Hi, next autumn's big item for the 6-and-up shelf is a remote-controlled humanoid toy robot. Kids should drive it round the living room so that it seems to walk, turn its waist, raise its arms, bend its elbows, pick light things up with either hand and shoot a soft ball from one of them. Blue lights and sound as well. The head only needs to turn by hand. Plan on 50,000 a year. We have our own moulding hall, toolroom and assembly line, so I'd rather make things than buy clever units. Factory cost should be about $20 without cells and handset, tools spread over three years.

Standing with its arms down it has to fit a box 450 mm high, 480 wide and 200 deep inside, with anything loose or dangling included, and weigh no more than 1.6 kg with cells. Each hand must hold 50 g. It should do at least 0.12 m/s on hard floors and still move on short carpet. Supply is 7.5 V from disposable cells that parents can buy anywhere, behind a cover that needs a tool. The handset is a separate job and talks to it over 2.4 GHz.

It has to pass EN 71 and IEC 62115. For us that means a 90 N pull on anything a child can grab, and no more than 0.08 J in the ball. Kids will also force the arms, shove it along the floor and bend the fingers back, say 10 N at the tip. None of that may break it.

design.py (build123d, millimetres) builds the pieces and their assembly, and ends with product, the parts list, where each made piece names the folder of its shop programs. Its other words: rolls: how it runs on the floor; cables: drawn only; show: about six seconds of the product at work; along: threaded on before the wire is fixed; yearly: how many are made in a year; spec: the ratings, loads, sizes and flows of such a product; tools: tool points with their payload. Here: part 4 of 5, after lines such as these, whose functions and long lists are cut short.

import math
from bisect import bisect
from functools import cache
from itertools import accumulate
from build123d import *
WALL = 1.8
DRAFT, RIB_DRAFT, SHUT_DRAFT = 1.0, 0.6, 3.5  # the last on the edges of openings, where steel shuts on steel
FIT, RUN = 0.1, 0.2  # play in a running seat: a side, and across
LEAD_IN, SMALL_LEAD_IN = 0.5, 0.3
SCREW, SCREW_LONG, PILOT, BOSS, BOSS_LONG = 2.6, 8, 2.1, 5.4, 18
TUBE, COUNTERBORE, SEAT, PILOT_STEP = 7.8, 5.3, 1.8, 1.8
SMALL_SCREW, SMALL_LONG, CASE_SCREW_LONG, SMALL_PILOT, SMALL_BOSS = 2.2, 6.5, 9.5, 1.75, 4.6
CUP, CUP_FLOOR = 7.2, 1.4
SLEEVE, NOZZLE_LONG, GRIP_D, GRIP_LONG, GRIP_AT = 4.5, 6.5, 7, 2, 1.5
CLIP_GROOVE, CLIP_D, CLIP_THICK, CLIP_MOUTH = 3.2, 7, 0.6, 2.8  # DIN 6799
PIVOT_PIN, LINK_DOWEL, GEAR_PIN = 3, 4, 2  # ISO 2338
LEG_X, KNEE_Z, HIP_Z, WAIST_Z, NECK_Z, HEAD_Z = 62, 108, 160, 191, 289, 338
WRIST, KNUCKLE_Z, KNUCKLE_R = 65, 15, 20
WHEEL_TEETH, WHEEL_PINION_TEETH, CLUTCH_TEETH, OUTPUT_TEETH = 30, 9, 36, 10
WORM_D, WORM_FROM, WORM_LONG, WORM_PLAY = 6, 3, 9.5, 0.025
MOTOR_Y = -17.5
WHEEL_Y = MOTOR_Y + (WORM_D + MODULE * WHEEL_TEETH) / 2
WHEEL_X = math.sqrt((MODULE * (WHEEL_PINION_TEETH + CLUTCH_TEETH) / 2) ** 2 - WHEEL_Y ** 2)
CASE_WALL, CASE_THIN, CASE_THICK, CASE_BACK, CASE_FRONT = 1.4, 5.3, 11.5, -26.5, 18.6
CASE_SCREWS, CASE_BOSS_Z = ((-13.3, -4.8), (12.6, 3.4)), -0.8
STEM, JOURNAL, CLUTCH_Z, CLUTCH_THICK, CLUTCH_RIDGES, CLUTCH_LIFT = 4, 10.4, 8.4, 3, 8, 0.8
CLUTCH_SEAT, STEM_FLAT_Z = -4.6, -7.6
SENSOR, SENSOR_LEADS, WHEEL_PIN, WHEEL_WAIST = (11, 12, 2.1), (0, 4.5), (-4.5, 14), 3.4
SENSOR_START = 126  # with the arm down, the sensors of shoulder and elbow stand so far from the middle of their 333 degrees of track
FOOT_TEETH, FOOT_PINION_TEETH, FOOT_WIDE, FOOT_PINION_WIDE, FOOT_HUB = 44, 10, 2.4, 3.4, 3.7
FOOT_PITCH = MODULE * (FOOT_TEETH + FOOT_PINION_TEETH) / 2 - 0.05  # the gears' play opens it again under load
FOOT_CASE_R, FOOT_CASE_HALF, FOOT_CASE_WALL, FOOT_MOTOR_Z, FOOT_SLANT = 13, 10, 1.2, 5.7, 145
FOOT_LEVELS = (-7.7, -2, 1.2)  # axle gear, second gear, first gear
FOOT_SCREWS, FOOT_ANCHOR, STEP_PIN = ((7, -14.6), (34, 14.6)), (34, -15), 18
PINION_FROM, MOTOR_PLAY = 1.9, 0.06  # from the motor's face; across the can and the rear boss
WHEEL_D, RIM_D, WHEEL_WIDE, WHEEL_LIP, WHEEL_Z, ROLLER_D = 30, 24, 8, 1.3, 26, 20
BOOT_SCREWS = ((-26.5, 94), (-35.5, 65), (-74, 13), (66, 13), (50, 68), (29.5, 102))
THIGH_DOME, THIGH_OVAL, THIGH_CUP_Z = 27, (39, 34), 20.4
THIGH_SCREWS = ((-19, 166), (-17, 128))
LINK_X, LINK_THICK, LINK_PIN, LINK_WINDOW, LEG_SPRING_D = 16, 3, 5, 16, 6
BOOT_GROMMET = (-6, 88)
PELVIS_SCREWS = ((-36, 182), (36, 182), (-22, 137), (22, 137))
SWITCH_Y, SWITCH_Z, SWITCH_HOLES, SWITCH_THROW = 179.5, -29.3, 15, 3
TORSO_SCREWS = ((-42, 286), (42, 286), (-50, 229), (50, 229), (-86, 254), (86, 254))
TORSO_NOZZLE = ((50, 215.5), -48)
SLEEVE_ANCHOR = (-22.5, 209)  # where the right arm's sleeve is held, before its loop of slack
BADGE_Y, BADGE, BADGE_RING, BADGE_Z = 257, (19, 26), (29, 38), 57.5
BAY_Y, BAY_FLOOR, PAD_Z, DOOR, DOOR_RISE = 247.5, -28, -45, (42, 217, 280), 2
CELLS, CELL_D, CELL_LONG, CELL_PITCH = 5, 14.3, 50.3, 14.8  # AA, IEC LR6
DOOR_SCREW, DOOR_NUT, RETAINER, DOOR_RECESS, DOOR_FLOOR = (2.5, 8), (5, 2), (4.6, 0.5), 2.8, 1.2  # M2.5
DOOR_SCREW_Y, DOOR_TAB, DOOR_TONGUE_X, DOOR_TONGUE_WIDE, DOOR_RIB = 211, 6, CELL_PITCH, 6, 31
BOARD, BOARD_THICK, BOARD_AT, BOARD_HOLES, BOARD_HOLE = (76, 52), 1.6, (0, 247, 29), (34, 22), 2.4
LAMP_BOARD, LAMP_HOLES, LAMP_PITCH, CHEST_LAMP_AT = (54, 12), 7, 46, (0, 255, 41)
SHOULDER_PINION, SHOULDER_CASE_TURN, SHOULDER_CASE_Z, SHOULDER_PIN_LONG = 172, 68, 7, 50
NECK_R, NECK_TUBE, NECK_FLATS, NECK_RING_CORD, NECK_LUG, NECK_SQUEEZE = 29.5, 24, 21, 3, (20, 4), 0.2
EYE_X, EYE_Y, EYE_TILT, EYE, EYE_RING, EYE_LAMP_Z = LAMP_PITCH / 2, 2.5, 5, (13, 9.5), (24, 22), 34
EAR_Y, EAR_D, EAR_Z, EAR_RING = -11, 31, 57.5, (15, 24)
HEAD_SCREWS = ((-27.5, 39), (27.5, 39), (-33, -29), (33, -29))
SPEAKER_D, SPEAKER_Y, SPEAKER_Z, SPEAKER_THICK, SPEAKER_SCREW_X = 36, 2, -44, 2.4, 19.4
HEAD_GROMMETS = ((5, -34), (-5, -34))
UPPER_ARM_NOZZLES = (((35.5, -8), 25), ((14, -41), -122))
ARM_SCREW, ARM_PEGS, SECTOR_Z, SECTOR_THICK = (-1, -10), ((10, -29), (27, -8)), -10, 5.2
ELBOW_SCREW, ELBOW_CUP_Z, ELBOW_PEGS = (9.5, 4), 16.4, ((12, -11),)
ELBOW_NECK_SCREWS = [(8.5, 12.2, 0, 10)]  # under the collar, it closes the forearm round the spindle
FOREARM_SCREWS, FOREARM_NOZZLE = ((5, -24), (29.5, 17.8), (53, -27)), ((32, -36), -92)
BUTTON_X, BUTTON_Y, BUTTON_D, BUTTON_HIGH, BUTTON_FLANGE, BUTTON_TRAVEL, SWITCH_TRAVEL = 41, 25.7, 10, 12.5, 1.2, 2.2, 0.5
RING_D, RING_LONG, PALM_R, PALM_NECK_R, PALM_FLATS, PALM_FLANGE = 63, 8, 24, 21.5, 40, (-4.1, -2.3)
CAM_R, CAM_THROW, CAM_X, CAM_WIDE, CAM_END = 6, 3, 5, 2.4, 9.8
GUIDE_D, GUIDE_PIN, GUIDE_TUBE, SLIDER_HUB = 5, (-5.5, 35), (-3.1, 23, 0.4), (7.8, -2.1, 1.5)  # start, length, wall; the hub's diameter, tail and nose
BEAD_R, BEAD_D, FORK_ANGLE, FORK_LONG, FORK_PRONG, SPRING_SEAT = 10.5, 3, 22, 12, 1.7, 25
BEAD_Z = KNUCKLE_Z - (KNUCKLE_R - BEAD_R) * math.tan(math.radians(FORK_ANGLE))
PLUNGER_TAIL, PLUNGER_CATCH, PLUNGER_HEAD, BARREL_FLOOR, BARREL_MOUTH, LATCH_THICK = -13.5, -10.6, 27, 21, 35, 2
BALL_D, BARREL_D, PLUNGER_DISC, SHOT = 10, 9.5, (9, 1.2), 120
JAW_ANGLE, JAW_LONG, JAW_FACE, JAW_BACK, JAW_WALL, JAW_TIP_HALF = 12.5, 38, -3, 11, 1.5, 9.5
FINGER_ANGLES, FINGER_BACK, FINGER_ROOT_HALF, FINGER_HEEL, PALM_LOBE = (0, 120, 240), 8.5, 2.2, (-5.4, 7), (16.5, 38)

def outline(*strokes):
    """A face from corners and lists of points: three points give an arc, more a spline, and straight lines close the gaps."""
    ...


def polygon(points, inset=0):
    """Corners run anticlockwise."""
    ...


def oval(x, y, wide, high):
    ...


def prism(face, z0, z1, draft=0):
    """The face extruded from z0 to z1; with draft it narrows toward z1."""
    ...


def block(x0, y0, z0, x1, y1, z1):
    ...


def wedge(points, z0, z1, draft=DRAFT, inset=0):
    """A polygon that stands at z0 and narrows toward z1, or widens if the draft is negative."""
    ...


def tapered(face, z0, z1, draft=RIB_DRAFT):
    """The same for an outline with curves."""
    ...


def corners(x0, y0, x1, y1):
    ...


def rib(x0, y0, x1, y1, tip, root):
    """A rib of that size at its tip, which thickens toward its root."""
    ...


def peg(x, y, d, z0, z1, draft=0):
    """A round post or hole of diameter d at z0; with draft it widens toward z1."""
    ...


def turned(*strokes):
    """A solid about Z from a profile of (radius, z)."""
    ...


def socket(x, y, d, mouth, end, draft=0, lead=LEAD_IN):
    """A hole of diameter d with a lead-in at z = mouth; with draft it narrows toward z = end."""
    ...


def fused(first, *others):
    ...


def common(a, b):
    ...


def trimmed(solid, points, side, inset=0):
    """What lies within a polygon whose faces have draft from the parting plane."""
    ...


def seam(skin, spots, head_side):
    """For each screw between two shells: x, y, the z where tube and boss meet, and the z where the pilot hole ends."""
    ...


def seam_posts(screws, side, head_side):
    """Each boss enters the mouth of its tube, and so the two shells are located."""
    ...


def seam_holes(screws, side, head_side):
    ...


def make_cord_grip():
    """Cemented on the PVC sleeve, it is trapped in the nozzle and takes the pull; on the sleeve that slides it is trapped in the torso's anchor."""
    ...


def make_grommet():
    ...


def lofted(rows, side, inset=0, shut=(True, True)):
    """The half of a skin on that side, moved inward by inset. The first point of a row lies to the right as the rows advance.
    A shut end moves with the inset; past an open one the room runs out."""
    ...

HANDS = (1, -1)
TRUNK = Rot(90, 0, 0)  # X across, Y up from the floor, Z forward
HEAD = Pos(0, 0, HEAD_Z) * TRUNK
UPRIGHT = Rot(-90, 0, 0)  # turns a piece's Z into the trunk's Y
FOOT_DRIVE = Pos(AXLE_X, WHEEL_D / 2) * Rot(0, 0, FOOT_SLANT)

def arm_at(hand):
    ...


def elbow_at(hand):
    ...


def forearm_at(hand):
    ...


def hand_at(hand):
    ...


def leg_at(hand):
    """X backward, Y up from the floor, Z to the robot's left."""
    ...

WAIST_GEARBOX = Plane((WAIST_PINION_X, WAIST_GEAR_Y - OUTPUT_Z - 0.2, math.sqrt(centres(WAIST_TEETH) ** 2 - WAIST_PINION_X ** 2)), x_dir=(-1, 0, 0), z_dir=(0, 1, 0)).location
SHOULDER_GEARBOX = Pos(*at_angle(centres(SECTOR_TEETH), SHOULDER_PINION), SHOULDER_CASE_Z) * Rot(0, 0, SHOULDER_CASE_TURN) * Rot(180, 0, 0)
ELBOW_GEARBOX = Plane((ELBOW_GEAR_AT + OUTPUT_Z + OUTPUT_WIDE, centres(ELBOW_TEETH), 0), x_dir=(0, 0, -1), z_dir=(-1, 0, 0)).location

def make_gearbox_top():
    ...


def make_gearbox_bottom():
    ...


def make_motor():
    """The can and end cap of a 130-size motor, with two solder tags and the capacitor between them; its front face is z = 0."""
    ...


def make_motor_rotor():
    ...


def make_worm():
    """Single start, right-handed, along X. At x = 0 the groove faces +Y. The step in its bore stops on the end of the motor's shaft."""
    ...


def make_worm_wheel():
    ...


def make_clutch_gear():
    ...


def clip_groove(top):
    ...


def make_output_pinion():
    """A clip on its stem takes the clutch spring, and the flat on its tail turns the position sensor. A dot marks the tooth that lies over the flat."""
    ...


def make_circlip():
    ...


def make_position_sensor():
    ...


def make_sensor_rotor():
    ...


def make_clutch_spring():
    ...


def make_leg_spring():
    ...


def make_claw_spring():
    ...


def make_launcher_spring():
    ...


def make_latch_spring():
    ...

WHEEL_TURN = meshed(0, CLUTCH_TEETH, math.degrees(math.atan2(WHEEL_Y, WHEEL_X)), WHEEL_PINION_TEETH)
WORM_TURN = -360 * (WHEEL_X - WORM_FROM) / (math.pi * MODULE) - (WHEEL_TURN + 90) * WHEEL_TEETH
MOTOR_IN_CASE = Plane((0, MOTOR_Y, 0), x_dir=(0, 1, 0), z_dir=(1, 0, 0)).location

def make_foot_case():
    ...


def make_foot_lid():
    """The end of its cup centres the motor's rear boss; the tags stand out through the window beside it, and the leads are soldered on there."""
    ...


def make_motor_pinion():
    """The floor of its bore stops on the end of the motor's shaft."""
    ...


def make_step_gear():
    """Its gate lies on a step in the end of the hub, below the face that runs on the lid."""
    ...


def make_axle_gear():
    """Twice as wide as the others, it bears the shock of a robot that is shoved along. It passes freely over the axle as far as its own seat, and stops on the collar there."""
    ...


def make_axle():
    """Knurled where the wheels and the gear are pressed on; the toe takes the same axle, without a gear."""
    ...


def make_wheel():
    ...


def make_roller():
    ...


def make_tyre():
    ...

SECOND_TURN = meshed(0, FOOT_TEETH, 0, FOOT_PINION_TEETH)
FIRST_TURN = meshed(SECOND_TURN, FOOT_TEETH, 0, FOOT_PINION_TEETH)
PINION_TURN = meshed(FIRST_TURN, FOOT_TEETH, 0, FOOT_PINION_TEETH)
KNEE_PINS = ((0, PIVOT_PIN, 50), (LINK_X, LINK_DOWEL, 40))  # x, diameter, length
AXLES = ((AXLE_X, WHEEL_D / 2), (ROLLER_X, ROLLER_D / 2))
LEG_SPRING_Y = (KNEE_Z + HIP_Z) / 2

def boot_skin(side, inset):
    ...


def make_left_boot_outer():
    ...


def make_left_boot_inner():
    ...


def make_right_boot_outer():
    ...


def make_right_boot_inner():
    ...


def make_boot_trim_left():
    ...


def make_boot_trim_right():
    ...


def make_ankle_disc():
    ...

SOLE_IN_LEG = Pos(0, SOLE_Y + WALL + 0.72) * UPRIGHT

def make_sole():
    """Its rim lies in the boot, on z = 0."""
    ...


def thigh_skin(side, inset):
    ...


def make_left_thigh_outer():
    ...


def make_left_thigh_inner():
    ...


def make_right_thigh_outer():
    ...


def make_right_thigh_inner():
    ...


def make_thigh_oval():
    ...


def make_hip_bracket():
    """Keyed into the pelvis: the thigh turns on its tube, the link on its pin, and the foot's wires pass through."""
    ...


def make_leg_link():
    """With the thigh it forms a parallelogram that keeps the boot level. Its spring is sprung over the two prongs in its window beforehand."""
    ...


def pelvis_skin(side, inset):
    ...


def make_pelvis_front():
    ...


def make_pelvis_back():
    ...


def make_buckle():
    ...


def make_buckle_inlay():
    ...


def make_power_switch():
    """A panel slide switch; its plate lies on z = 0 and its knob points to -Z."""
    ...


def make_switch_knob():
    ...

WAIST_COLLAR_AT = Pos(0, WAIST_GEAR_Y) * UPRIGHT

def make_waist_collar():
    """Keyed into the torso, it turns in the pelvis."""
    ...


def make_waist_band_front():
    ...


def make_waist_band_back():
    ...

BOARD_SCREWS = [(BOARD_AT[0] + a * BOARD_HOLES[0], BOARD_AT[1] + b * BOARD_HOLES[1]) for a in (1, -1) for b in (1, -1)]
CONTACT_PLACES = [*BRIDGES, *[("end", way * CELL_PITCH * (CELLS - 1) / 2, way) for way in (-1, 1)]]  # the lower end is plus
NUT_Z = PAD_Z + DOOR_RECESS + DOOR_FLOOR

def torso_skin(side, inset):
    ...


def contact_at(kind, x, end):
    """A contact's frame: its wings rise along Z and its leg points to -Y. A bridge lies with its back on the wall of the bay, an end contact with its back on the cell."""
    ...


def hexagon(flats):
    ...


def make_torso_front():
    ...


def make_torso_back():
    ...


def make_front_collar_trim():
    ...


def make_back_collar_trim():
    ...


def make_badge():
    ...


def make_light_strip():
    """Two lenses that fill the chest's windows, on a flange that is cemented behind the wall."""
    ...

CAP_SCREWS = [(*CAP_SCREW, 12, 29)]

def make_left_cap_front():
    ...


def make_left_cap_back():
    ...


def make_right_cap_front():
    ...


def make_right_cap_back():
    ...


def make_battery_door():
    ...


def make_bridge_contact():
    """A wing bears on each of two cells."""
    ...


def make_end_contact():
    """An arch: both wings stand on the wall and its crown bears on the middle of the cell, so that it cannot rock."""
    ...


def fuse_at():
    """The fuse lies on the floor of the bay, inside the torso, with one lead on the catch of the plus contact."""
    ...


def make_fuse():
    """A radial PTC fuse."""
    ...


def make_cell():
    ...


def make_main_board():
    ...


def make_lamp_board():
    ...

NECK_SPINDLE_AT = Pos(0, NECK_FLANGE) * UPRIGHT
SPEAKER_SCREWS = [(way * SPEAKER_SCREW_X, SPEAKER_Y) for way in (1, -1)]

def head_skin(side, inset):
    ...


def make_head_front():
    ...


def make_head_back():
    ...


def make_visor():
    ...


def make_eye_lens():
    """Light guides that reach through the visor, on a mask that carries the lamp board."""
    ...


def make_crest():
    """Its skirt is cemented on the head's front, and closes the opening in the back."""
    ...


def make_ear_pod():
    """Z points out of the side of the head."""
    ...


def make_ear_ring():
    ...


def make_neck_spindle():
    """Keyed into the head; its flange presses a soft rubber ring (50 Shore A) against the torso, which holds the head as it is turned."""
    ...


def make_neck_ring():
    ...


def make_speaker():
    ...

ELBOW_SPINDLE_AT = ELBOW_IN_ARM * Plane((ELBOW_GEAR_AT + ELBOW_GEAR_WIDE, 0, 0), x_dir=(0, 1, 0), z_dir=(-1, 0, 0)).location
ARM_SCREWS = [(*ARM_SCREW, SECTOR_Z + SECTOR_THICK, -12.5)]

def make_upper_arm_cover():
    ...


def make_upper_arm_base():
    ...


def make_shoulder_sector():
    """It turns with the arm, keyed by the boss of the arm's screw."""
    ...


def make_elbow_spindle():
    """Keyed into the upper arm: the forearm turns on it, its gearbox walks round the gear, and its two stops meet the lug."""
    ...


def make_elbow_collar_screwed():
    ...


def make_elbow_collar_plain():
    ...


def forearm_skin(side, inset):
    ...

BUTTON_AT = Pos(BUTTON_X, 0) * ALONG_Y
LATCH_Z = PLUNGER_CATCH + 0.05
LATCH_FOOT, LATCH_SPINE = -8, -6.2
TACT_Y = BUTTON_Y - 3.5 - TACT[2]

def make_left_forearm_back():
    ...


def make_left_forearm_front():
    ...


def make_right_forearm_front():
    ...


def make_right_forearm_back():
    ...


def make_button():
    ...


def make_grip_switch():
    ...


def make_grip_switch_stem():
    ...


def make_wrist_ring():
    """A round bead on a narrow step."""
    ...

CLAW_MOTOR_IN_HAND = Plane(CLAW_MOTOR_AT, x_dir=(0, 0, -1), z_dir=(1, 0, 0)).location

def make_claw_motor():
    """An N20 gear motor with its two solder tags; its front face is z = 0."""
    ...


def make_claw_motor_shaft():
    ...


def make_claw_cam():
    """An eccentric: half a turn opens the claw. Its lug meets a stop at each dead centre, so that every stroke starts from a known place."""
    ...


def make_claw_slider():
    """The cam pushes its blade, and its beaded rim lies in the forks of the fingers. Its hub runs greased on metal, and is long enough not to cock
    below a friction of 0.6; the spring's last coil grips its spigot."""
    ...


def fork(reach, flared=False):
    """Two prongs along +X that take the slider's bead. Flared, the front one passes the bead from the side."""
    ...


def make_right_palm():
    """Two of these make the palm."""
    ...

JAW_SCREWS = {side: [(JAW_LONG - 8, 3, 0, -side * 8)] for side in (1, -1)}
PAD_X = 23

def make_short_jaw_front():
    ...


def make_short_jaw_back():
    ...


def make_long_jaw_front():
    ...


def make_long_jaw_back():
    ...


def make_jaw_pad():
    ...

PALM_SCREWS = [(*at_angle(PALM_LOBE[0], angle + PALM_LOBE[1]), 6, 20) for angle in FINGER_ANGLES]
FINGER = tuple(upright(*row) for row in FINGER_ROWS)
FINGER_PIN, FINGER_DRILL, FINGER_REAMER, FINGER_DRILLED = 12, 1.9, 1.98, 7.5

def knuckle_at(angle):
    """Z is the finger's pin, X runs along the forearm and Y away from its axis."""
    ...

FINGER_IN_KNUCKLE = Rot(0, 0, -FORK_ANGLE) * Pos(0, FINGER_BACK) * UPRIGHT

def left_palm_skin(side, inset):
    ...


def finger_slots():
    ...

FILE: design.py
def left_palm_moulding():
    """The barrel in its middle holds the ball by a light squeeze; behind the barrel's floor is the seat of the guide tube."""
    ear = outline((RING_LONG - KNUCKLE_Z - 0.5, -3), (4, -3), [(4, -0.5), (2.8, 2), (0, 2.9)], (RING_LONG - KNUCKLE_Z - 0.5, 2.98))
    ears = [common(knuckle_at(angle) * prism(ear, -7, 7), Rot(0, 0, angle) * wedge(corners(10, -6.3, 30, 6.3), 6, 25)) for angle in FINGER_ANGLES]
    toes = [Rot(0, 0, angle) * wedge(corners(21, way * 3.2, PALM_R + 1.2, way * 5.8), RING_LONG, RING_LONG + 2, 10) for angle in FINGER_ANGLES for way in (1, -1)]  # these keep the wrist ring on
    room = left_palm_skin(1, JAW_WALL).cut(*seam_posts(PALM_SCREWS, 1, -1), peg(0, 0, 9.6, BARREL_FLOOR - 2, 40, RIB_DRAFT),
                                           peg(0, 0, BARREL_D + 2.8, SPRING_SEAT, 40, RIB_DRAFT), peg(0, 0, 30, BARREL_MOUTH - 3, 40),
                                           *[Rot(0, 0, angle + 60) * rib(4, -0.6, 15, 0.6, SPRING_SEAT, 36) for angle in FINGER_ANGLES],
                                           *[Rot(0, 0, angle) * rib(KNUCKLE_R - 2.6, -5.6, 22.8, 5.6, 6.5, 25) for angle in FINGER_ANGLES])
    with BuildPart() as palm:
        add([left_palm_skin(1, 0), *ears, *toes])
        add(room, mode=Mode.SUBTRACT)
        add([*finger_slots(), *seam_holes(PALM_SCREWS, 1, -1), peg(0, 0, 7, BARREL_FLOOR, 40, RIB_DRAFT), peg(0, 0, STEM + RUN, 10, 25)], mode=Mode.SUBTRACT)
        add([socket(0, 0, BARREL_D + 0.15, BARREL_MOUTH, PLUNGER_HEAD - 0.4, 0.5), socket(0, 0, GUIDE_D + 0.06, BARREL_FLOOR - 2, sum(GUIDE_TUBE[:2]) + RUN, lead=SMALL_LEAD_IN)], mode=Mode.SUBTRACT)
    return palm.part


def make_left_palm():
    """The holes for the fingers' pins are drilled and reamed through its ears; the pins find them by their chamfers, and are pressed in flush."""
    with BuildPart() as palm:
        add(left_palm_moulding())
        add([knuckle_at(angle) * peg(0, 0, FINGER_REAMER, -FINGER_DRILLED, FINGER_DRILLED) for angle in FINGER_ANGLES], mode=Mode.SUBTRACT)
    return palm.part


def make_left_palm_base():
    """Its flange is trapped in the wrist."""
    low, high = PALM_FLANGE
    flats = block(-PALM_FLATS / 2, -30, -9, PALM_FLATS / 2, 30, 9)
    with BuildPart() as base:
        add([peg(0, 0, 2 * PALM_R, low, high), common(peg(0, 0, 2 * PALM_NECK_R, high, 0.1), flats).cut(peg(0, 0, PALM_FLATS - 3, high, 1))])
        add([peg(x, y, TUBE, meet + PILOT_STEP, high, RIB_DRAFT) for x, y, meet, _ in PALM_SCREWS])
        add([*seam_holes(PALM_SCREWS, -1, -1), wedge(corners(CAM_X - 0.3, 2.8, CAM_X + CAM_WIDE + 0.3, 17), low, 3, -RIB_DRAFT)], mode=Mode.SUBTRACT)
        add([socket(0, 0, GUIDE_D + 0.06, high, GUIDE_TUBE[0] - FIT, lead=SMALL_LEAD_IN), peg(0, 0, STEM + RUN, low, high)], mode=Mode.SUBTRACT)
    return base.part


def make_guide_tube():
    """Trapped between palm and base, it guides the slider outside and leaves the plunger free inside."""
    with BuildPart() as tube:
        with BuildSketch():
            Circle(GUIDE_D / 2)
            Circle(GUIDE_D / 2 - GUIDE_TUBE[2], mode=Mode.SUBTRACT)
        extrude(amount=GUIDE_TUBE[1])
    return tube.part


def finger_skin(side, inset):
    return lofted(FINGER, side, inset)


def finger_nail():
    """What is cut from the back of the finger's tip."""
    return Solid.extrude(Plane.XZ.offset(-10) * outline([(42, 0), (50, -1.3), (58, -5)], (58, 3), (42, 3)), (0, -20, 0))


FINGER_ROOT_TOP = FINGER_HEEL[1] - FINGER_BACK


def make_finger():
    """Its back is z = 0, and its pin lies under the origin. Forced open, it stops with its heel on the wrist ring."""
    pivot = Pos(0, 0, -FINGER_BACK) * Plane.XZ.location
    side_view = outline(FINGER_HEEL, [(-4.5, 0), (-3.2, -3.2), (0, -4.5)], (4, -3.6), (9.5, -0.8), (9.5, FINGER_HEEL[1]))
    root = pivot * fused(prism(side_view, -3, 3), Rot(0, 0, -90) * prism(fork(2), -3, 3))
    with BuildPart() as finger:
        add([finger_skin(-1, 0), common(root, wedge(corners(-10, -FINGER_ROOT_HALF, 12, FINGER_ROOT_HALF), FINGER_ROOT_TOP, -25, RIB_DRAFT))])
        add([trimmed(finger_skin(-1, JAW_WALL), corners(0, -10, 40.3, 10), -1), finger_nail(), tapered(oval(44.7, 0, 5.6, 2.6), -9, -3.3, DRAFT), pivot * peg(0, 0, GEAR_PIN + RUN, -4, 4)], mode=Mode.SUBTRACT)
    return finger.part


def make_finger_insert():
    with BuildPart() as insert:
        add(common(finger_skin(1, 0), Solid.extrude(Plane.XZ.offset(-10) * outline((0, 0), (42, 0), (42, 1), (36, 5), (0, 5)), (0, -20, 0))))
        add([wedge(corners(x, -half, x + 1.4, half), 0.5, -2) for x, half in ((12, 4.6), (32, 4.1))])
    return insert.part


def make_plunger():
    """Along X; drawn cocked. With the claw open, a fingertip pushes the ball into the barrel, and the ball cocks it; it throws with 0.03 J."""
    r, (head, thick) = STEM / 2, PLUNGER_DISC
    profile = outline((PLUNGER_TAIL, 0), (PLUNGER_HEAD + thick, 0), (PLUNGER_HEAD + thick - 0.05, head / 2), (PLUNGER_HEAD + 0.05, head / 2), (PLUNGER_HEAD, r),
                      (PLUNGER_TAIL + LEAD_IN, r), (PLUNGER_TAIL, r - LEAD_IN))
    with BuildPart() as plunger:
        revolve(profile, Axis.X)
        add(Plane.YZ.location * clip_groove(PLUNGER_CATCH), mode=Mode.SUBTRACT)
    return plunger.part


def make_ball():
    with BuildPart() as shot:
        Sphere(BALL_D / 2)
    return shot.part


def make_latch():
    """Its toe stands before the plunger's clip, the button bears on its arm, and the spring's last coil grips its prong."""
    top, toe = BUTTON_Y - 0.05, -STEM / 2 - 0.3
    plate = outline((LATCH_FOOT, LATCH_SPINE - 2), (top, LATCH_SPINE - 2), (top, 4), (15, 4), (12, LATCH_SPINE + 1.9), (toe, LATCH_SPINE + 1.9), (toe, 3), (LATCH_FOOT, 3))
    ramp = Solid.extrude(Plane.XZ.offset(4.3) * outline((toe + 0.1, 0.4), (toe + 0.1, LATCH_THICK), (toe - 1.8, LATCH_THICK)), (0, 8, 0))
    prong = outline((LATCH_FOOT, -3.27), (LATCH_FOOT, -0.73), (LATCH_FOOT - 1, -0.73), (LATCH_FOOT - 3, -1.3), (LATCH_FOOT - 3, -2.7), (LATCH_FOOT - 1, -3.27))
    with BuildPart() as latch:
        extrude(plate, LATCH_THICK)
        add([wedge(corners(top - 2.4, -4, top, 4), 0, BUTTON_X - 6 - WRIST - LATCH_Z, RIB_DRAFT), prism(prong, 0, LATCH_THICK)])
        add(ramp, mode=Mode.SUBTRACT)
    return latch.part


# ---------------------------------------------------------------- Screws and pins

def tapping_screw(d, long, head, high):
    with BuildPart() as screw:
        add(turned((0, -long), (0.1 * d, -long), (d / 2, 0.8 * d - long), (d / 2, 0), (head / 2, 0), (head / 2, 0.58 * high), (head / 3, high), (0, high)))
        add([block(-a * head, -b * head, high / 2, a * head, b * head, high) for a, b in ((0.24, 0.06), (0.06, 0.24))], mode=Mode.SUBTRACT)
    return screw.part


def make_screw():
    return tapping_screw(SCREW, SCREW_LONG, 4.9, 2.16)


def make_small_screw():
    return tapping_screw(SMALL_SCREW, SMALL_LONG, 4.2, 1.83)


def make_case_screw():
    return tapping_screw(SMALL_SCREW, CASE_SCREW_LONG, 4.2, 1.83)


def make_door_screw():
    d, long = DOOR_SCREW
    with BuildPart() as screw:
        add(turned((0, -long), (d / 2 - 0.3, -long), (d / 2, 0.3 - long), (d / 2, 0), (d, 0), [(d, 0.95), (2.2, 1.7), (1.45, 2.1)], (0, 2.1)))
        add([block(-a, -b, 0.9, a, b, 2.1) for a, b in ((1.2, 0.3), (0.3, 1.2))], mode=Mode.SUBTRACT)
    return screw.part


def make_screw_retainer():
    """It grips the thread behind the door's tab, so that the loosened screw stays with the door."""
    with BuildPart() as washer:
        with BuildSketch():
            Circle(RETAINER[0] / 2)
            Circle(DOOR_SCREW[0] / 2, mode=Mode.SUBTRACT)
        extrude(amount=RETAINER[1])
    return washer.part


def make_door_nut():
    flats, high = DOOR_NUT
    with BuildPart() as nut:
        extrude(polygon(hexagon(flats)), high)
        add(turned((0, 0), (flats / 2 - 0.1, 0), (flats / 2 + 0.45, 0.3), (flats / 2 + 0.45, high - 0.3), (flats / 2 - 0.1, high), (0, high)), mode=Mode.INTERSECT)
        add(peg(0, 0, DOOR_SCREW[0], 0, high), mode=Mode.SUBTRACT)
    return nut.part


def dowel(d, long):
    with BuildPart() as pin:
        Cylinder(d / 2, long, align=(Align.CENTER, Align.CENTER, Align.MIN))
        chamfer(pin.edges().filter_by(GeomType.CIRCLE), d / 10)
    return pin.part


def make_pivot_pin():
    return dowel(PIVOT_PIN, SHOULDER_PIN_LONG)


def make_link_pin():
    return dowel(*KNEE_PINS[1][1:])


def make_gear_pin():
    return dowel(GEAR_PIN, WHEEL_PIN[1])


def make_step_pin():
    return dowel(GEAR_PIN, STEP_PIN)


def make_finger_pin():
    return dowel(GEAR_PIN, FINGER_PIN)


def make_guide_pin():
    return dowel(GUIDE_D, GUIDE_PIN[1])


# ---------------------------------------------------------------- Places: where there are two, the left comes first

SIDES = ("left", "right")
OVER = Rot(180, 0, 0)
LEGS, ARMS, ELBOWS, FOREARMS, WRISTS = ([at(hand) for hand in HANDS] for at in (leg_at, arm_at, elbow_at, forearm_at, hand_at))
OUTWARD = [Location(), Rot(0, 180, 0)]
GEARBOXES = [TRUNK * WAIST_GEARBOX, *[arm * SHOULDER_GEARBOX for arm in ARMS], *[elbow * ELBOW_GEARBOX for elbow in ELBOWS]]
FOOT_DRIVES = [leg * FOOT_DRIVE for leg in LEGS]
MOTORS = [*[box * MOTOR_IN_CASE for box in GEARBOXES], *[drive * Pos(3 * FOOT_PITCH, 0, FOOT_MOTOR_Z) * OVER for drive in FOOT_DRIVES]]
# Each pinion is meshed on its timing mark. Of +-166 degrees of track the waist uses +-115, the shoulders -141 to 114, and the elbows -134 to 152 from stop to stop (the right one reversed)
OUTPUT_TURNS = (0, -SENSOR_START, -SENSOR_START, -SENSOR_START, SENSOR_START)
OUTPUTS = [box * Rot(0, 0, turn) for box, turn in zip(GEARBOXES, OUTPUT_TURNS)]
WORM_WHEELS = [box * Pos(WHEEL_X, WHEEL_Y) * Rot(0, 0, WHEEL_TURN - turn * CLUTCH_TEETH / WHEEL_PINION_TEETH) for box, turn in zip(GEARBOXES, OUTPUT_TURNS)]
STEP_GEARS = [drive * Pos(k * FOOT_PITCH, 0, FOOT_LEVELS[k]) * Rot(0, 0, turn) for drive in FOOT_DRIVES for k, turn in ((2, FIRST_TURN), (1, SECOND_TURN))]
AXLE_PLACES = [leg * Pos(spot) for spot in AXLES for leg in LEGS]
WHEEL_PLACES = [axle * flip * Pos(0, 0, WHEEL_Z) for axle in AXLE_PLACES for flip in (Location(), OVER)]
HIPS = [leg * Pos(0, HIP_Z) * flip for leg, flip in zip(LEGS, (Location(), OVER))]
EARS = [HEAD * Rot(0, hand * 90, 0) for hand in HANDS]
BUTTONS = [forearm * BUTTON_AT * Plane.YZ.location for forearm in FOREARMS]
CLAW_MOTORS = [wrist * CLAW_MOTOR_IN_HAND for wrist in WRISTS]
KNUCKLES = [WRISTS[0] * knuckle_at(angle) for angle in FINGER_ANGLES]
RIGHT_PALM = FOREARMS[1] * Pos(WRIST, 0)
JAWS = [RIGHT_PALM * flip * Pos(KNUCKLE_Z, KNUCKLE_R) * Rot(0, 0, JAW_ANGLE) for flip in (Location(), OVER)]
LAUNCHER = FOREARMS[0] * Pos(WRIST, 0)
LATCH = WRISTS[0] * Pos(0, 0, LATCH_Z)
LATCH_SPRING = LATCH * Pos(LATCH_FOOT, -2, LATCH_THICK / 2) * Rot(0, -90, 0)
SWITCH = TRUNK * Pos(0, SWITCH_Y, SWITCH_Z)
MAIN_BOARD = TRUNK * Pos(BOARD_AT) * Rot(0, 180, 0)
LAMP_BOARDS = [TRUNK * Pos(CHEST_LAMP_AT) * Pos(0, 0, -BOARD_THICK), HEAD * Pos(0, EYE_Y, EYE_LAMP_Z - BOARD_THICK) * Rot(0, 0, 180)]
CELL_PLACES = [TRUNK * Pos((k - 2) * CELL_PITCH, BAY_Y, BAY_FLOOR - CELL_D / 2 - FIT) * Rot(90 * (-1) ** k, 0, 0) * Pos(0, 0, -CELL_LONG / 2) for k in range(CELLS)]
NOZZLES = [frame * Pos(spot) * Rot(0, 0, angle) for k in (0, 1) for frame, (spot, angle) in
           ((TRUNK * OUTWARD[k], TORSO_NOZZLE), (ARMS[k], UPPER_ARM_NOZZLES[1]), (ARMS[k], UPPER_ARM_NOZZLES[0]), (FOREARMS[k], FOREARM_NOZZLE))]
GRIP_SEATS = [*NOZZLES[:4], TRUNK * Pos(SLEEVE_ANCHOR), *NOZZLES[5:]]
GROMMETS = [*[leg * Pos(BOOT_GROMMET) * UPRIGHT for leg in LEGS], *[HEAD * Pos(spot) * UPRIGHT for spot in HEAD_GROMMETS]]
SEAMS = {  # frame, skin, screws, the side that their heads are on, and -1 where the shells are mirrored
    "torso": (TRUNK, torso_skin, TORSO_SCREWS, -1, 1), "pelvis": (TRUNK, pelvis_skin, PELVIS_SCREWS, -1, 1), "head": (HEAD, head_skin, HEAD_SCREWS, -1, 1),
    "short jaw": (JAWS[0], None, JAW_SCREWS[-1], -1, 1), "long jaw": (JAWS[1], None, JAW_SCREWS[1], 1, 1), "palm": (WRISTS[0], None, PALM_SCREWS, -1, 1),
    "caps": (TRUNK, None, [(hand * x, *rest) for hand in HANDS for x, *rest in CAP_SCREWS], -1, 1),
    **{f"{side} boot": (leg, boot_skin, BOOT_SCREWS, -1, hand) for side, leg, hand in zip(SIDES, LEGS, HANDS)},
    **{f"{side} thigh": (leg, thigh_skin, THIGH_SCREWS, -1, hand) for side, leg, hand in zip(SIDES, LEGS, HANDS)},
    **{f"{side} arm": (arm, None, ARM_SCREWS, 1, 1) for side, arm in zip(SIDES, ARMS)},
    **{f"{side} elbow": (elbow, None, ELBOW_NECK_SCREWS, -1, 1) for side, elbow in zip(SIDES, ELBOWS)},
    **{f"{side} forearm": (forearm, forearm_skin, FOREARM_SCREWS, hand, 1) for side, forearm, hand in zip(SIDES, FOREARMS, HANDS)}}
SMALL_SCREWS = {"main board": [TRUNK * Pos(x, y, BOARD_AT[2] - BOARD_THICK) * OVER for x, y in BOARD_SCREWS],
                **{name: [board * Pos(way * LAMP_HOLES, 0) * OVER for way in (1, -1)] for name, board in zip(("chest lamp", "eye lamp"), LAMP_BOARDS)},
                "speaker": [HEAD * Pos(x, y, SPEAKER_Z + SPEAKER_THICK) for x, y in SPEAKER_SCREWS],
                "switch": [SWITCH * Pos(way * SWITCH_HOLES / 2, 0, 0.5) for way in (1, -1)],
                **{f"{side} foot drive": [drive * Pos(x, y, FOOT_CASE_HALF) for x, y in FOOT_SCREWS] for side, drive in zip(SIDES, FOOT_DRIVES)},
                **{f"{side} oval": [hip * Pos(0, 0, THIGH_CUP_Z + CUP_FLOOR)] for side, hip in zip(SIDES, HIPS)},
                **{f"{side} collar": [elbow * Pos(*ELBOW_SCREW, -ELBOW_CUP_Z - CUP_FLOOR) * OVER] for side, elbow in zip(SIDES, ELBOWS)}}


def screw_places():
    return [frame * Pos(x, y, hand * (meet + head_side * SEAT)) * Rot(90 - 90 * hand * head_side, 0, 0) for frame, skin, screws, head_side, hand in SEAMS.values()
            for x, y, meet, _ in (seam(skin, screws, head_side) if skin else screws)]


def copies(make, places):
    piece = make()
    return [place * piece for place in places]


if __name__ == "__main__":
    assembly = Compound(children=[
        TRUNK * make_pelvis_front(),  # Pelvis front-1
        TRUNK * make_pelvis_back(),  # Pelvis back-1
        TRUNK * make_buckle(),  # Buckle-1
        TRUNK * make_buckle_inlay(),  # Buckle inlay-1
        SWITCH * make_power_switch(),  # Power switch-1
        SWITCH * Pos(SWITCH_THROW / 2, 0) * make_switch_knob(),  # Switch knob-1
        TRUNK * WAIST_COLLAR_AT * make_waist_collar(),  # Waist collar-1
        TRUNK * make_waist_band_front(),  # Waist band front-1
        TRUNK * make_waist_band_back(),  # Waist band back-1
        TRUNK * make_torso_front(),  # Torso front-1
        TRUNK * make_torso_back(),  # Torso back-1
        TRUNK * make_front_collar_trim(),  # Front collar trim-1
        TRUNK * make_back_collar_trim(),  # Back collar trim-1
        TRUNK * Pos(0, BADGE_Y, BADGE_Z - 1) * make_badge(),  # Badge-1
        TRUNK * make_light_strip(),  # Light strip-1
        TRUNK * make_left_cap_front(),  # Left cap front-1
        TRUNK * make_left_cap_back(),  # Left cap back-1
        TRUNK * make_right_cap_front(),  # Right cap front-1
        TRUNK * make_right_cap_back(),  # Right cap back-1
        TRUNK * make_battery_door(),  # Battery door-1
        TRUNK * Pos(0, DOOR_SCREW_Y, PAD_Z - WALL) * OVER * make_door_screw(),  # Door screw-1
        TRUNK * Pos(0, DOOR_SCREW_Y, PAD_Z + DOOR_RECESS - RETAINER[1]) * make_screw_retainer(),  # Screw retainer-1
        TRUNK * Pos(0, DOOR_SCREW_Y, NUT_Z) * make_door_nut(),  # Door nut-1
        *copies(make_bridge_contact, [TRUNK * contact_at(*spot) for spot in CONTACT_PLACES[:CELLS - 1]]),  # Bridge contact
        *copies(make_end_contact, [TRUNK * contact_at(*spot) for spot in CONTACT_PLACES[CELLS - 1:]]),  # End contact
        TRUNK * fuse_at() * make_fuse(),  # Fuse-1
        *copies(make_cell, CELL_PLACES),  # Cell
        MAIN_BOARD * make_main_board(),  # Main board-1
        *copies(make_lamp_board, LAMP_BOARDS),  # Lamp board
        TRUNK * NECK_SPINDLE_AT * make_neck_spindle(),  # Neck spindle-1
        TRUNK * NECK_SPINDLE_AT * Pos(0, 0, (1 - NECK_SQUEEZE) * NECK_RING_CORD / 2) * make_neck_ring(),  # Neck ring-1
        HEAD * make_head_front(),  # Head front-1
        HEAD * make_head_back(),  # Head back-1
        HEAD * make_visor(),  # Visor-1
        HEAD * make_eye_lens(),  # Eye lens-1
        Pos(0, 0, HEAD_Z) * make_crest(),  # Crest-1
        *copies(make_ear_pod, EARS),  # Ear pod
        *copies(make_ear_ring, [ear * Pos(0, EAR_Y, EAR_Z) for ear in EARS]),  # Ear ring
        HEAD * Pos(0, SPEAKER_Y, SPEAKER_Z) * make_speaker(),  # Speaker-1
        *copies(make_gearbox_top, GEARBOXES),  # Gearbox top
        *copies(make_gearbox_bottom, GEARBOXES),  # Gearbox bottom
        *copies(make_motor, MOTORS),  # Motor
        *copies(make_motor_rotor, MOTORS),  # Motor rotor
        *copies(make_worm, [box * Pos(WORM_FROM, MOTOR_Y) * Rot(WORM_TURN, 0, 0) for box in GEARBOXES]),  # Worm
        *copies(make_worm_wheel, WORM_WHEELS),  # Worm wheel
        *copies(make_gear_pin, [wheel * Pos(0, 0, WHEEL_PIN[0]) for wheel in WORM_WHEELS]),  # Gear pin
        *copies(make_clutch_gear, OUTPUTS),  # Clutch gear
        *copies(make_output_pinion, OUTPUTS),  # Output pinion
        *copies(make_clutch_spring, [box * Pos(0, 0, CLUTCH_SEAT) for box in GEARBOXES]),  # Clutch spring
        *copies(make_circlip, [*[box * Pos(0, 0, CLUTCH_SEAT - CLIP_THICK) for box in GEARBOXES], WRISTS[0] * Pos(0, 0, PLUNGER_CATCH - CLIP_THICK)]),  # Circlip
        *copies(make_position_sensor, [box * Pos(0, 0, CASE_WALL - CASE_THICK) for box in GEARBOXES]),  # Position sensor
        *copies(make_sensor_rotor, [output * Pos(0, 0, CASE_WALL - CASE_THICK) for output in OUTPUTS]),  # Sensor rotor
        *copies(make_upper_arm_cover, ARMS),  # Upper arm cover
        *copies(make_upper_arm_base, ARMS),  # Upper arm base
        *copies(make_shoulder_sector, [arm * Pos(0, 0, SECTOR_Z) for arm in ARMS]),  # Shoulder sector
        *copies(make_pivot_pin, [place * Pos(0, 0, -SHOULDER_PIN_LONG / 2) for place in (*ARMS, *[leg * Pos(0, KNEE_Z) for leg in LEGS])]),  # Pivot pin
        *copies(make_elbow_spindle, [arm * ELBOW_SPINDLE_AT * Rot(0, 0, 90 - 90 * hand) for arm, hand in zip(ARMS, HANDS)]),  # Elbow spindle
        *copies(make_elbow_collar_screwed, ELBOWS),  # Elbow collar screwed
        *copies(make_elbow_collar_plain, ELBOWS),  # Elbow collar plain
        FOREARMS[0] * make_left_forearm_front(),  # Left forearm front-1
        FOREARMS[0] * make_left_forearm_back(),  # Left forearm back-1
        FOREARMS[1] * make_right_forearm_front(),  # Right forearm front-1
        FOREARMS[1] * make_right_forearm_back(),  # Right forearm back-1
        *copies(make_button, [button * Pos(0, 0, BUTTON_Y) for button in BUTTONS]),  # Button
        BUTTONS[1] * Pos(0, 0, TACT_Y) * make_grip_switch(),  # Grip switch-1
        BUTTONS[1] * Pos(0, 0, TACT_Y) * make_grip_switch_stem(),  # Grip switch stem-1
        *copies(make_wrist_ring, WRISTS),  # Wrist ring
        *copies(make_claw_motor, CLAW_MOTORS),  # Claw motor
        *copies(make_claw_motor_shaft, CLAW_MOTORS),  # Claw motor shaft
        *copies(make_claw_cam, CLAW_MOTORS),  # Claw cam
        *copies(make_claw_slider, WRISTS),  # Claw slider
        *copies(make_claw_spring, [wrist * Pos(0, 0, BEAD_Z + 0.7) for wrist in WRISTS]),  # Claw spring
        *copies(make_right_palm, [RIGHT_PALM, RIGHT_PALM * OVER]),  # Right palm
        WRISTS[1] * Pos(0, 0, GUIDE_PIN[0]) * make_guide_pin(),  # Guide pin-1
        JAWS[0] * make_short_jaw_front(),  # Short jaw front-1
        JAWS[0] * make_short_jaw_back(),  # Short jaw back-1
        JAWS[1] * make_long_jaw_front(),  # Long jaw front-1
        JAWS[1] * make_long_jaw_back(),  # Long jaw back-1
        *copies(make_jaw_pad, [jaw * Pos(PAD_X, JAW_BACK) * UPRIGHT for jaw in JAWS]),  # Jaw pad
        WRISTS[0] * make_left_palm(),  # Left palm-1
        WRISTS[0] * make_left_palm_base(),  # Left palm base-1
        *copies(make_finger, [knuckle * FINGER_IN_KNUCKLE for knuckle in KNUCKLES]),  # Finger
        *copies(make_finger_insert, [knuckle * FINGER_IN_KNUCKLE for knuckle in KNUCKLES]),  # Finger insert
        *copies(make_finger_pin, [knuckle * Pos(0, 0, -FINGER_PIN / 2) for knuckle in KNUCKLES]),  # Finger pin
        WRISTS[0] * Pos(0, 0, GUIDE_TUBE[0]) * make_guide_tube(),  # Guide tube-1
        LAUNCHER * make_plunger(),  # Plunger-1
        WRISTS[0] * Pos(0, 0, PLUNGER_HEAD + PLUNGER_DISC[1] + BALL_D / 2) * make_ball(),  # Ball-1
        WRISTS[0] * Pos(0, 0, BARREL_FLOOR) * make_launcher_spring(),  # Launcher spring-1
        LATCH * make_latch(),  # Latch-1
        LATCH_SPRING * make_latch_spring(),  # Latch spring-1
        *copies(make_hip_bracket, HIPS),  # Hip bracket
        *copies(make_leg_link, [leg * Pos(LINK_X, LEG_SPRING_Y) for leg in LEGS]),  # Leg link
        *copies(make_leg_spring, [leg * Pos(LINK_X, LEG_SPRING_Y - LINK_WINDOW / 2) * UPRIGHT for leg in LEGS]),  # Leg spring
        *copies(make_link_pin, [leg * Pos(LINK_X, KNEE_Z, -KNEE_PINS[1][2] / 2) for leg in LEGS]),  # Link pin
        LEGS[0] * make_left_thigh_outer(),  # Left thigh outer-1

        LEGS[0] * make_left_thigh_inner(),  # Left thigh inner-1
        LEGS[1] * make_right_thigh_outer(),  # Right thigh outer-1
        LEGS[1] * make_right_thigh_inner(),  # Right thigh inner-1
        *copies(make_thigh_oval, [leg * turn for leg, turn in zip(LEGS, OUTWARD)]),  # Thigh oval
        LEGS[0] * make_left_boot_outer(),  # Left boot outer-1
        LEGS[0] * make_left_boot_inner(),  # Left boot inner-1
        LEGS[1] * make_right_boot_outer(),  # Right boot outer-1
        LEGS[1] * make_right_boot_inner(),  # Right boot inner-1
        *copies(make_boot_trim_left, LEGS),  # Boot trim left
        *copies(make_boot_trim_right, LEGS),  # Boot trim right
        *copies(make_ankle_disc, [leg * turn for leg, turn in zip(LEGS, OUTWARD)]),  # Ankle disc
        *copies(make_sole, [leg * SOLE_IN_LEG for leg in LEGS]),  # Sole
        *copies(make_foot_case, FOOT_DRIVES),  # Foot case
        *copies(make_foot_lid, FOOT_DRIVES),  # Foot lid
        *copies(make_motor_pinion, [drive * Pos(3 * FOOT_PITCH, 0, FOOT_MOTOR_Z - PINION_FROM - FOOT_PINION_WIDE) * Rot(0, 0, PINION_TURN) for drive in FOOT_DRIVES]),  # Motor pinion
        *copies(make_step_gear, STEP_GEARS),  # Step gear
        *copies(make_step_pin, [drive * Pos(k * FOOT_PITCH, 0, -STEP_PIN / 2) for drive in FOOT_DRIVES for k in (2, 1)]),  # Step pin
        *copies(make_axle_gear, [drive * Pos(0, 0, FOOT_LEVELS[0]) for drive in FOOT_DRIVES]),  # Axle gear
        *copies(make_axle, AXLE_PLACES),  # Axle
        *copies(make_wheel, WHEEL_PLACES[:4]),  # Wheel
        *copies(make_tyre, WHEEL_PLACES[:4]),  # Tyre
        *copies(make_roller, WHEEL_PLACES[4:]),  # Roller
        *copies(make_cord_grip, [place * Pos(GRIP_AT, 0) * Plane.YZ.location for place in GRIP_SEATS]),  # Cord grip
        *copies(make_grommet, GROMMETS),  # Grommet
        *copies(make_screw, screw_places()),  # Screw
        *copies(make_small_screw, [place for places in SMALL_SCREWS.values() for place in places]),  # Small screw
        *copies(make_case_screw, [box * Pos(x, y, -CASE_THIN) * OVER for box in GEARBOXES for x, y in CASE_SCREWS]),  # Case screw
    ])


# ---------------------------------------------------------------- Product

WHITE, BLUE, BLACK, GREY, IVORY = "#f3f3f0 plastic", "#0f4fb4 plastic", "#111113 plastic", "#686b70 plastic", "#ece8da plastic"
ACETAL = "acetal (POM)"
MADE = {
    ("ABS", WHITE): "Pelvis front, Pelvis back, Torso front, Torso back, Battery door, Head front, Head back, Ear ring, Upper arm cover, Upper arm base, Left forearm front, "
                    "Left forearm back, Right forearm front, Right forearm back, Button, Right palm, Jaw pad, Finger insert, Left thigh outer, Left thigh inner, Right thigh outer, "
                    "Right thigh inner, Left boot outer, Left boot inner, Right boot outer, Right boot inner, Sole",
    ("ABS", BLUE): "Buckle inlay, Front collar trim, Back collar trim, Badge, Left cap front, Left cap back, Right cap front, Right cap back, Crest, Ear pod, Elbow collar screwed, "
                   "Elbow collar plain, Short jaw front, Short jaw back, Long jaw front, Long jaw back, Left palm, Left palm base, Finger, Thigh oval, Boot trim left, "
                   "Boot trim right, Ankle disc",
    ("ABS", GREY): "Buckle, Waist band front, Waist band back",
    ("ABS", BLACK): "Wrist ring, Gearbox top, Gearbox bottom, Foot case, Foot lid",
    ("PC", BLACK): "Visor",
    ("PC", "#1446c8 plastic"): "Eye lens, Light strip",
    (ACETAL, IVORY): "Waist collar, Neck spindle, Worm wheel, Output pinion, Shoulder sector, Elbow spindle, Claw slider, Latch, Hip bracket, Leg link, Step gear, Axle gear, Wheel, Roller",
    (ACETAL, WHITE): "Plunger",
    ("PA6", IVORY): "Worm, Clutch gear, Claw cam, Motor pinion",
    ("TPE", "black rubber"): "Tyre",
    ("PVC", BLACK): "Cord grip",
    ("spring steel", "steel"): "Clutch spring, Claw spring, Launcher spring, Latch spring, Leg spring",
    ("cold-heading steel C10C", "zinc steel"): "Axle",
    ("spring steel", "nickel"): "Bridge contact, End contact",
    ("brass C260", "brass"): "Guide tube",
    ("FR4", "green plastic"): "Main board, Lamp board",
}
PIECES = {name: {"folder": name.lower().replace(" ", "_"), "material": material, "finish": finish} for (material, finish), names in MADE.items() for name in names.split(", ")}
for leaf_name in ("Bridge contact", "End contact"):
    PIECES[leaf_name]["flexible"] = True
UNITS = {
    "DC motor, 130 size, 6 V 0.3 A (1.1 A stalled), 8000 rpm, with knurled shaft, solder tags and suppression capacitor": {"Motor": ("steel", 16), "Motor rotor": ("steel", 0.8)},
    "N20 gear motor 150:1, 6 V 0.1 A (0.7 A stalled), 100 rpm": {"Claw motor": ("steel", 9), "Claw motor shaft": ("steel", 0.6)},
    "hollow-shaft rotary position sensor SV01, 10 kohm, endless, 333 degrees of track, 11 x 12": {"Position sensor": (BLACK, 0.3), "Sensor rotor": (WHITE, 0.1)},
    "panel slide switch 30 V 3 A, holes 15 apart": {"Power switch": ("steel", 1.4), "Switch knob": (WHITE, 0.3)},
    "tactile switch 6 x 6, 12 V 50 mA": {"Grip switch": (BLACK, 0.2), "Grip switch stem": (BLACK, 0.05)},
    "loudspeaker 36 mm, 8 ohm 0.5 W": {"Speaker": (BLACK, 8)},
    "grooved pin ISO 8745, 2 x 12": {"Finger pin": ("steel", 0.3)},
    "rubber grommet, bore 2, for a 4.5 hole": {"Grommet": ("black rubber", 0.1)},
    "resettable PTC fuse, radial, 16 V, holds 2.5 A, trips at 4.7 A": {"Fuse": ("#d9a520 plastic", 0.5)},
    "nylon retaining washer for an M2.5 screw, 4.6 x 0.5": {"Screw retainer": (IVORY, 0.01)},
    "EVA foam ball 10 mm": {"Ball": (WHITE, 0.1)},
}
PIECES |= {name: {"bought": unit, "finish": finish, "grams": grams} for unit, parts in UNITS.items() for name, (finish, grams) in parts.items()}
PIECES["Grommet"]["material"], PIECES["Ball"]["material"] = "rubber", "foam"
PIECES["Screw retainer"] |= {"material": "PA6", "threads": [{"male": False, "d": DOOR_SCREW[0], "pitch": 0.45, "from": [0, 0, 0], "to": [0, 0, RETAINER[1]]}]}
PIECES |= {name: {"bought": size} for name, size in {
    "Screw": f"TAPPING {SCREW}x{SCREW_LONG}", "Small screw": f"TAPPING {SMALL_SCREW}x{SMALL_LONG}", "Case screw": f"TAPPING {SMALL_SCREW}x{CASE_SCREW_LONG}",
    "Pivot pin": f"ISO2338 {PIVOT_PIN}x{SHOULDER_PIN_LONG}", "Link pin": f"ISO2338 {LINK_DOWEL}x{KNEE_PINS[1][2]}", "Gear pin": f"ISO2338 {GEAR_PIN}x{WHEEL_PIN[1]}",
    "Step pin": f"ISO2338 {GEAR_PIN}x{STEP_PIN}", "Circlip": f"DIN6799 {CLIP_GROOVE}", "Guide pin": f"ISO2338 {GUIDE_D}x{GUIDE_PIN[1]}",
    "Door screw": f"ISO7045 M{DOOR_SCREW[0]}x{DOOR_SCREW[1]}", "Door nut": f"ISO4032 M{DOOR_SCREW[0]}", "Cell": "CELL AA", "Neck ring": f"ORING {NECK_TUBE}x{NECK_RING_CORD}"}.items()}


def named(names, *numbers):
    """The copies of those pieces with those numbers, or the first of each."""
    return [f"{name}-{number}" for name in names.split(", ") for number in numbers or (1,)]


def by_group(name, groups):
    ends = list(accumulate(map(len, groups.values())))
    return {group: named(name, *range(end - len(places) + 1, end + 1)) for (group, places), end in zip(groups.items(), ends)}


def point(place, *local):
    return [round(v, 3) for v in (place * Pos(*local or (0, 0, 0))).position]


def way(place, x=0, y=0, z=0):
    return [round(v, 5) for v in (place * Pos(x, y, z)).position - place.position]
